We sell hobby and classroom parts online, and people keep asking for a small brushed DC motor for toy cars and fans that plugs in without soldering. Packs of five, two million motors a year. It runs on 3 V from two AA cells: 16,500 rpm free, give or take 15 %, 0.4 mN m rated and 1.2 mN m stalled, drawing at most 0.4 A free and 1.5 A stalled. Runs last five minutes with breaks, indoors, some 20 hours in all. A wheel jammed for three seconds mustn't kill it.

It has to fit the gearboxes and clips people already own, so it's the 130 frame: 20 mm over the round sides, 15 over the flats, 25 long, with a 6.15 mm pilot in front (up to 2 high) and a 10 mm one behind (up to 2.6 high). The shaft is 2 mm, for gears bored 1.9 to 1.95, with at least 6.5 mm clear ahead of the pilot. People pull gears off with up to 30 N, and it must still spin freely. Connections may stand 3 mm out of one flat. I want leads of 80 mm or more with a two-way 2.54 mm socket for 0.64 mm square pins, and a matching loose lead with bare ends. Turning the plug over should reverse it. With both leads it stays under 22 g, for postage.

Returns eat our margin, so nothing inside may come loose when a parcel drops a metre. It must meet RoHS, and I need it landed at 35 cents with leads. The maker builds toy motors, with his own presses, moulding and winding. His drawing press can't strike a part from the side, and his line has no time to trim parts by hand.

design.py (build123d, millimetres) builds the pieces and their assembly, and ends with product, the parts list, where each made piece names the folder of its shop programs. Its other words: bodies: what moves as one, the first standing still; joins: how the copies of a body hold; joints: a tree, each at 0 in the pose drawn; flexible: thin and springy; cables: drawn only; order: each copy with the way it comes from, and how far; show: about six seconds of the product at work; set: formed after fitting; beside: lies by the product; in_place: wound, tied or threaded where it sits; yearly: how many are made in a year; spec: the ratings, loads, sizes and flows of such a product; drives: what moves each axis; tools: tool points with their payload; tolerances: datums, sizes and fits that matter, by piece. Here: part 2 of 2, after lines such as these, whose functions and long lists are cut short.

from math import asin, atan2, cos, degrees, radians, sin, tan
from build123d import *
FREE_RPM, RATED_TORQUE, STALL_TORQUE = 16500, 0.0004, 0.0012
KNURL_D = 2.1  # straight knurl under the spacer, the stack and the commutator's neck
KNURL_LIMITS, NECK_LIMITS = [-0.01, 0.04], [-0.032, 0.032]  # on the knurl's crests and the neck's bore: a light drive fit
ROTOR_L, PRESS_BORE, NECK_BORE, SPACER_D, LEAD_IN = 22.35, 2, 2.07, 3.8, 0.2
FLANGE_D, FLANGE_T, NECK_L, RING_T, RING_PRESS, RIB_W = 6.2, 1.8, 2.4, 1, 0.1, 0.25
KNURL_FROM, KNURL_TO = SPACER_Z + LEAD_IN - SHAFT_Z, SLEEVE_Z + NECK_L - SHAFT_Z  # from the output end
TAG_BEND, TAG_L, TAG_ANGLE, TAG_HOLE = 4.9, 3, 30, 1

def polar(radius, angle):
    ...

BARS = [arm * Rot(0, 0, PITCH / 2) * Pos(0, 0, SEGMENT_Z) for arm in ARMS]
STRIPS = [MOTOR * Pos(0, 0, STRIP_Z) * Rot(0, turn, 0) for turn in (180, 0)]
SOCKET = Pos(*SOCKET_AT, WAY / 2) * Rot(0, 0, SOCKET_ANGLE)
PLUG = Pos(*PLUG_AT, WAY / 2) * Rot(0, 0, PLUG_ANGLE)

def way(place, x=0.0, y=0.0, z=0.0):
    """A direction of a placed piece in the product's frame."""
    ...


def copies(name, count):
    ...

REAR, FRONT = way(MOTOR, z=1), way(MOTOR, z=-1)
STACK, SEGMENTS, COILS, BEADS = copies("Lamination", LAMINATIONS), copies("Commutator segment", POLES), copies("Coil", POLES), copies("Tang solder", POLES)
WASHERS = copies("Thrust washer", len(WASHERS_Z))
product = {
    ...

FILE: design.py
    "order": [
        {"put": ["Can-1"]},  # its magnet stops are lanced now, over a mandrel
        {"put": ["Front bush-1"], "from": REAR, "travel": 25},
        {"put": copies("Magnet", 2), "from": REAR, "travel": 20},
        {"put": ["Magnet spring-1"], "from": REAR, "travel": 22},
        {"group": "commutator", "steps": [
            {"put": ["Commutator sleeve-1"]},
            *[{"put": [copy], "from": REAR, "travel": 7} for copy in SEGMENTS],  # each stands by itself in the flange's pocket
            {"put": ["Retaining ring-1"], "from": REAR, "travel": 8}]},
        {"group": "stack", "steps": [{"put": STACK[:1]}, *[{"put": [copy], "from": REAR, "travel": 1} for copy in STACK[1:]]]},  # in the blanking die's choke
        {"group": "armature", "steps": [
            {"put": ["Shaft-1"]},
            {"put": ["@stack"], "from": REAR, "travel": 26},
            {"put": ["Core insulator-1"], "from": FRONT, "travel": 20},
            {"put": ["Core insulator-2"], "from": REAR, "travel": 20},
            {"put": ["@commutator"], "from": REAR, "travel": 16},
            {"put": COILS, "in_place": "wound"},
            *[{"put": [bead], "from": way(bar, 1), "travel": 4} for bead, bar in zip(BEADS, BARS)],  # melted on
            {"put": ["Front spacer-1"], "from": FRONT, "travel": 14},
            # the rotor's length is gauged against the can's depth, and one to three front washers bring the end play within 0.1 to 0.5
            *[{"put": [copy], "from": FRONT, "travel": 12} for copy in WASHERS[:-1]],
            {"put": WASHERS[-1:], "from": REAR, "travel": 5}]},
        {"put": ["@armature"], "from": REAR, "travel": 32},  # with contact grease on the commutator and bearing grease on the rear journal
        # each lead is soldered to its terminal before that meets any nylon
        *[{"group": f"brush {k + 1}", "steps": [
            {"put": [f"Terminal-{k + 1}"]},
            {"put": [f"Brush-{k + 1}"], "from": way(place, -1), "travel": 1},
            {"put": [f"Lead solder-{k + 1}"], "from": way(place, *polar(1, -TAG_ANGLE)), "travel": 3}]} for k, place in enumerate(STRIPS)],  # melted on
        {"group": "brush gear", "steps": [{"put": ["Brush carrier-1"]}, *[{"put": [f"@brush {k}"], "from": REAR, "travel": 4} for k in (1, 2)]]},
        {"group": "cap", "steps": [{"put": ["End cap-1"]}, {"put": ["@brush gear"], "from": FRONT, "travel": 8}]},
        {"put": ["@cap"], "from": REAR, "travel": 14},  # a blade through the slot holds the brushes apart
        {"put": ["Connector housing-1"], "from": [0, 0, 1], "travel": 10},
        {"put": copies("Socket contact", 2), "from": way(SOCKET, -1), "travel": 15},
        {"put": ["Connector housing-2"], "from": [0, 0, 1], "travel": 10},
        {"put": copies("Pin contact", 2), "from": way(PLUG, -1), "travel": 22},
    ],
    "tolerances": {
        "Shaft": {"features": [{"at": [KNURL_D / 2, 0, (KNURL_FROM + KNURL_TO) / 2], "size": KNURL_LIMITS}]},
        "Commutator sleeve": {"features": [{"at": [NECK_BORE / 2, 0, NECK_L / 2], "size": NECK_LIMITS}]},
    },
    "show": [{"move": {"shaft": 360}, "seconds": 1.5}, {"move": {"shaft": 2520}, "seconds": 2.5, "steady": True}, {"move": {"shaft": 0}, "seconds": 2.5}],
    "spec": {
        "grams": 19.5,
        "volts": 3,
        "watts": 2,  # 0.67 A at best efficiency
        "loads": [{"joint": "shaft", "newton_metres": STALL_TORQUE}],
    },
}
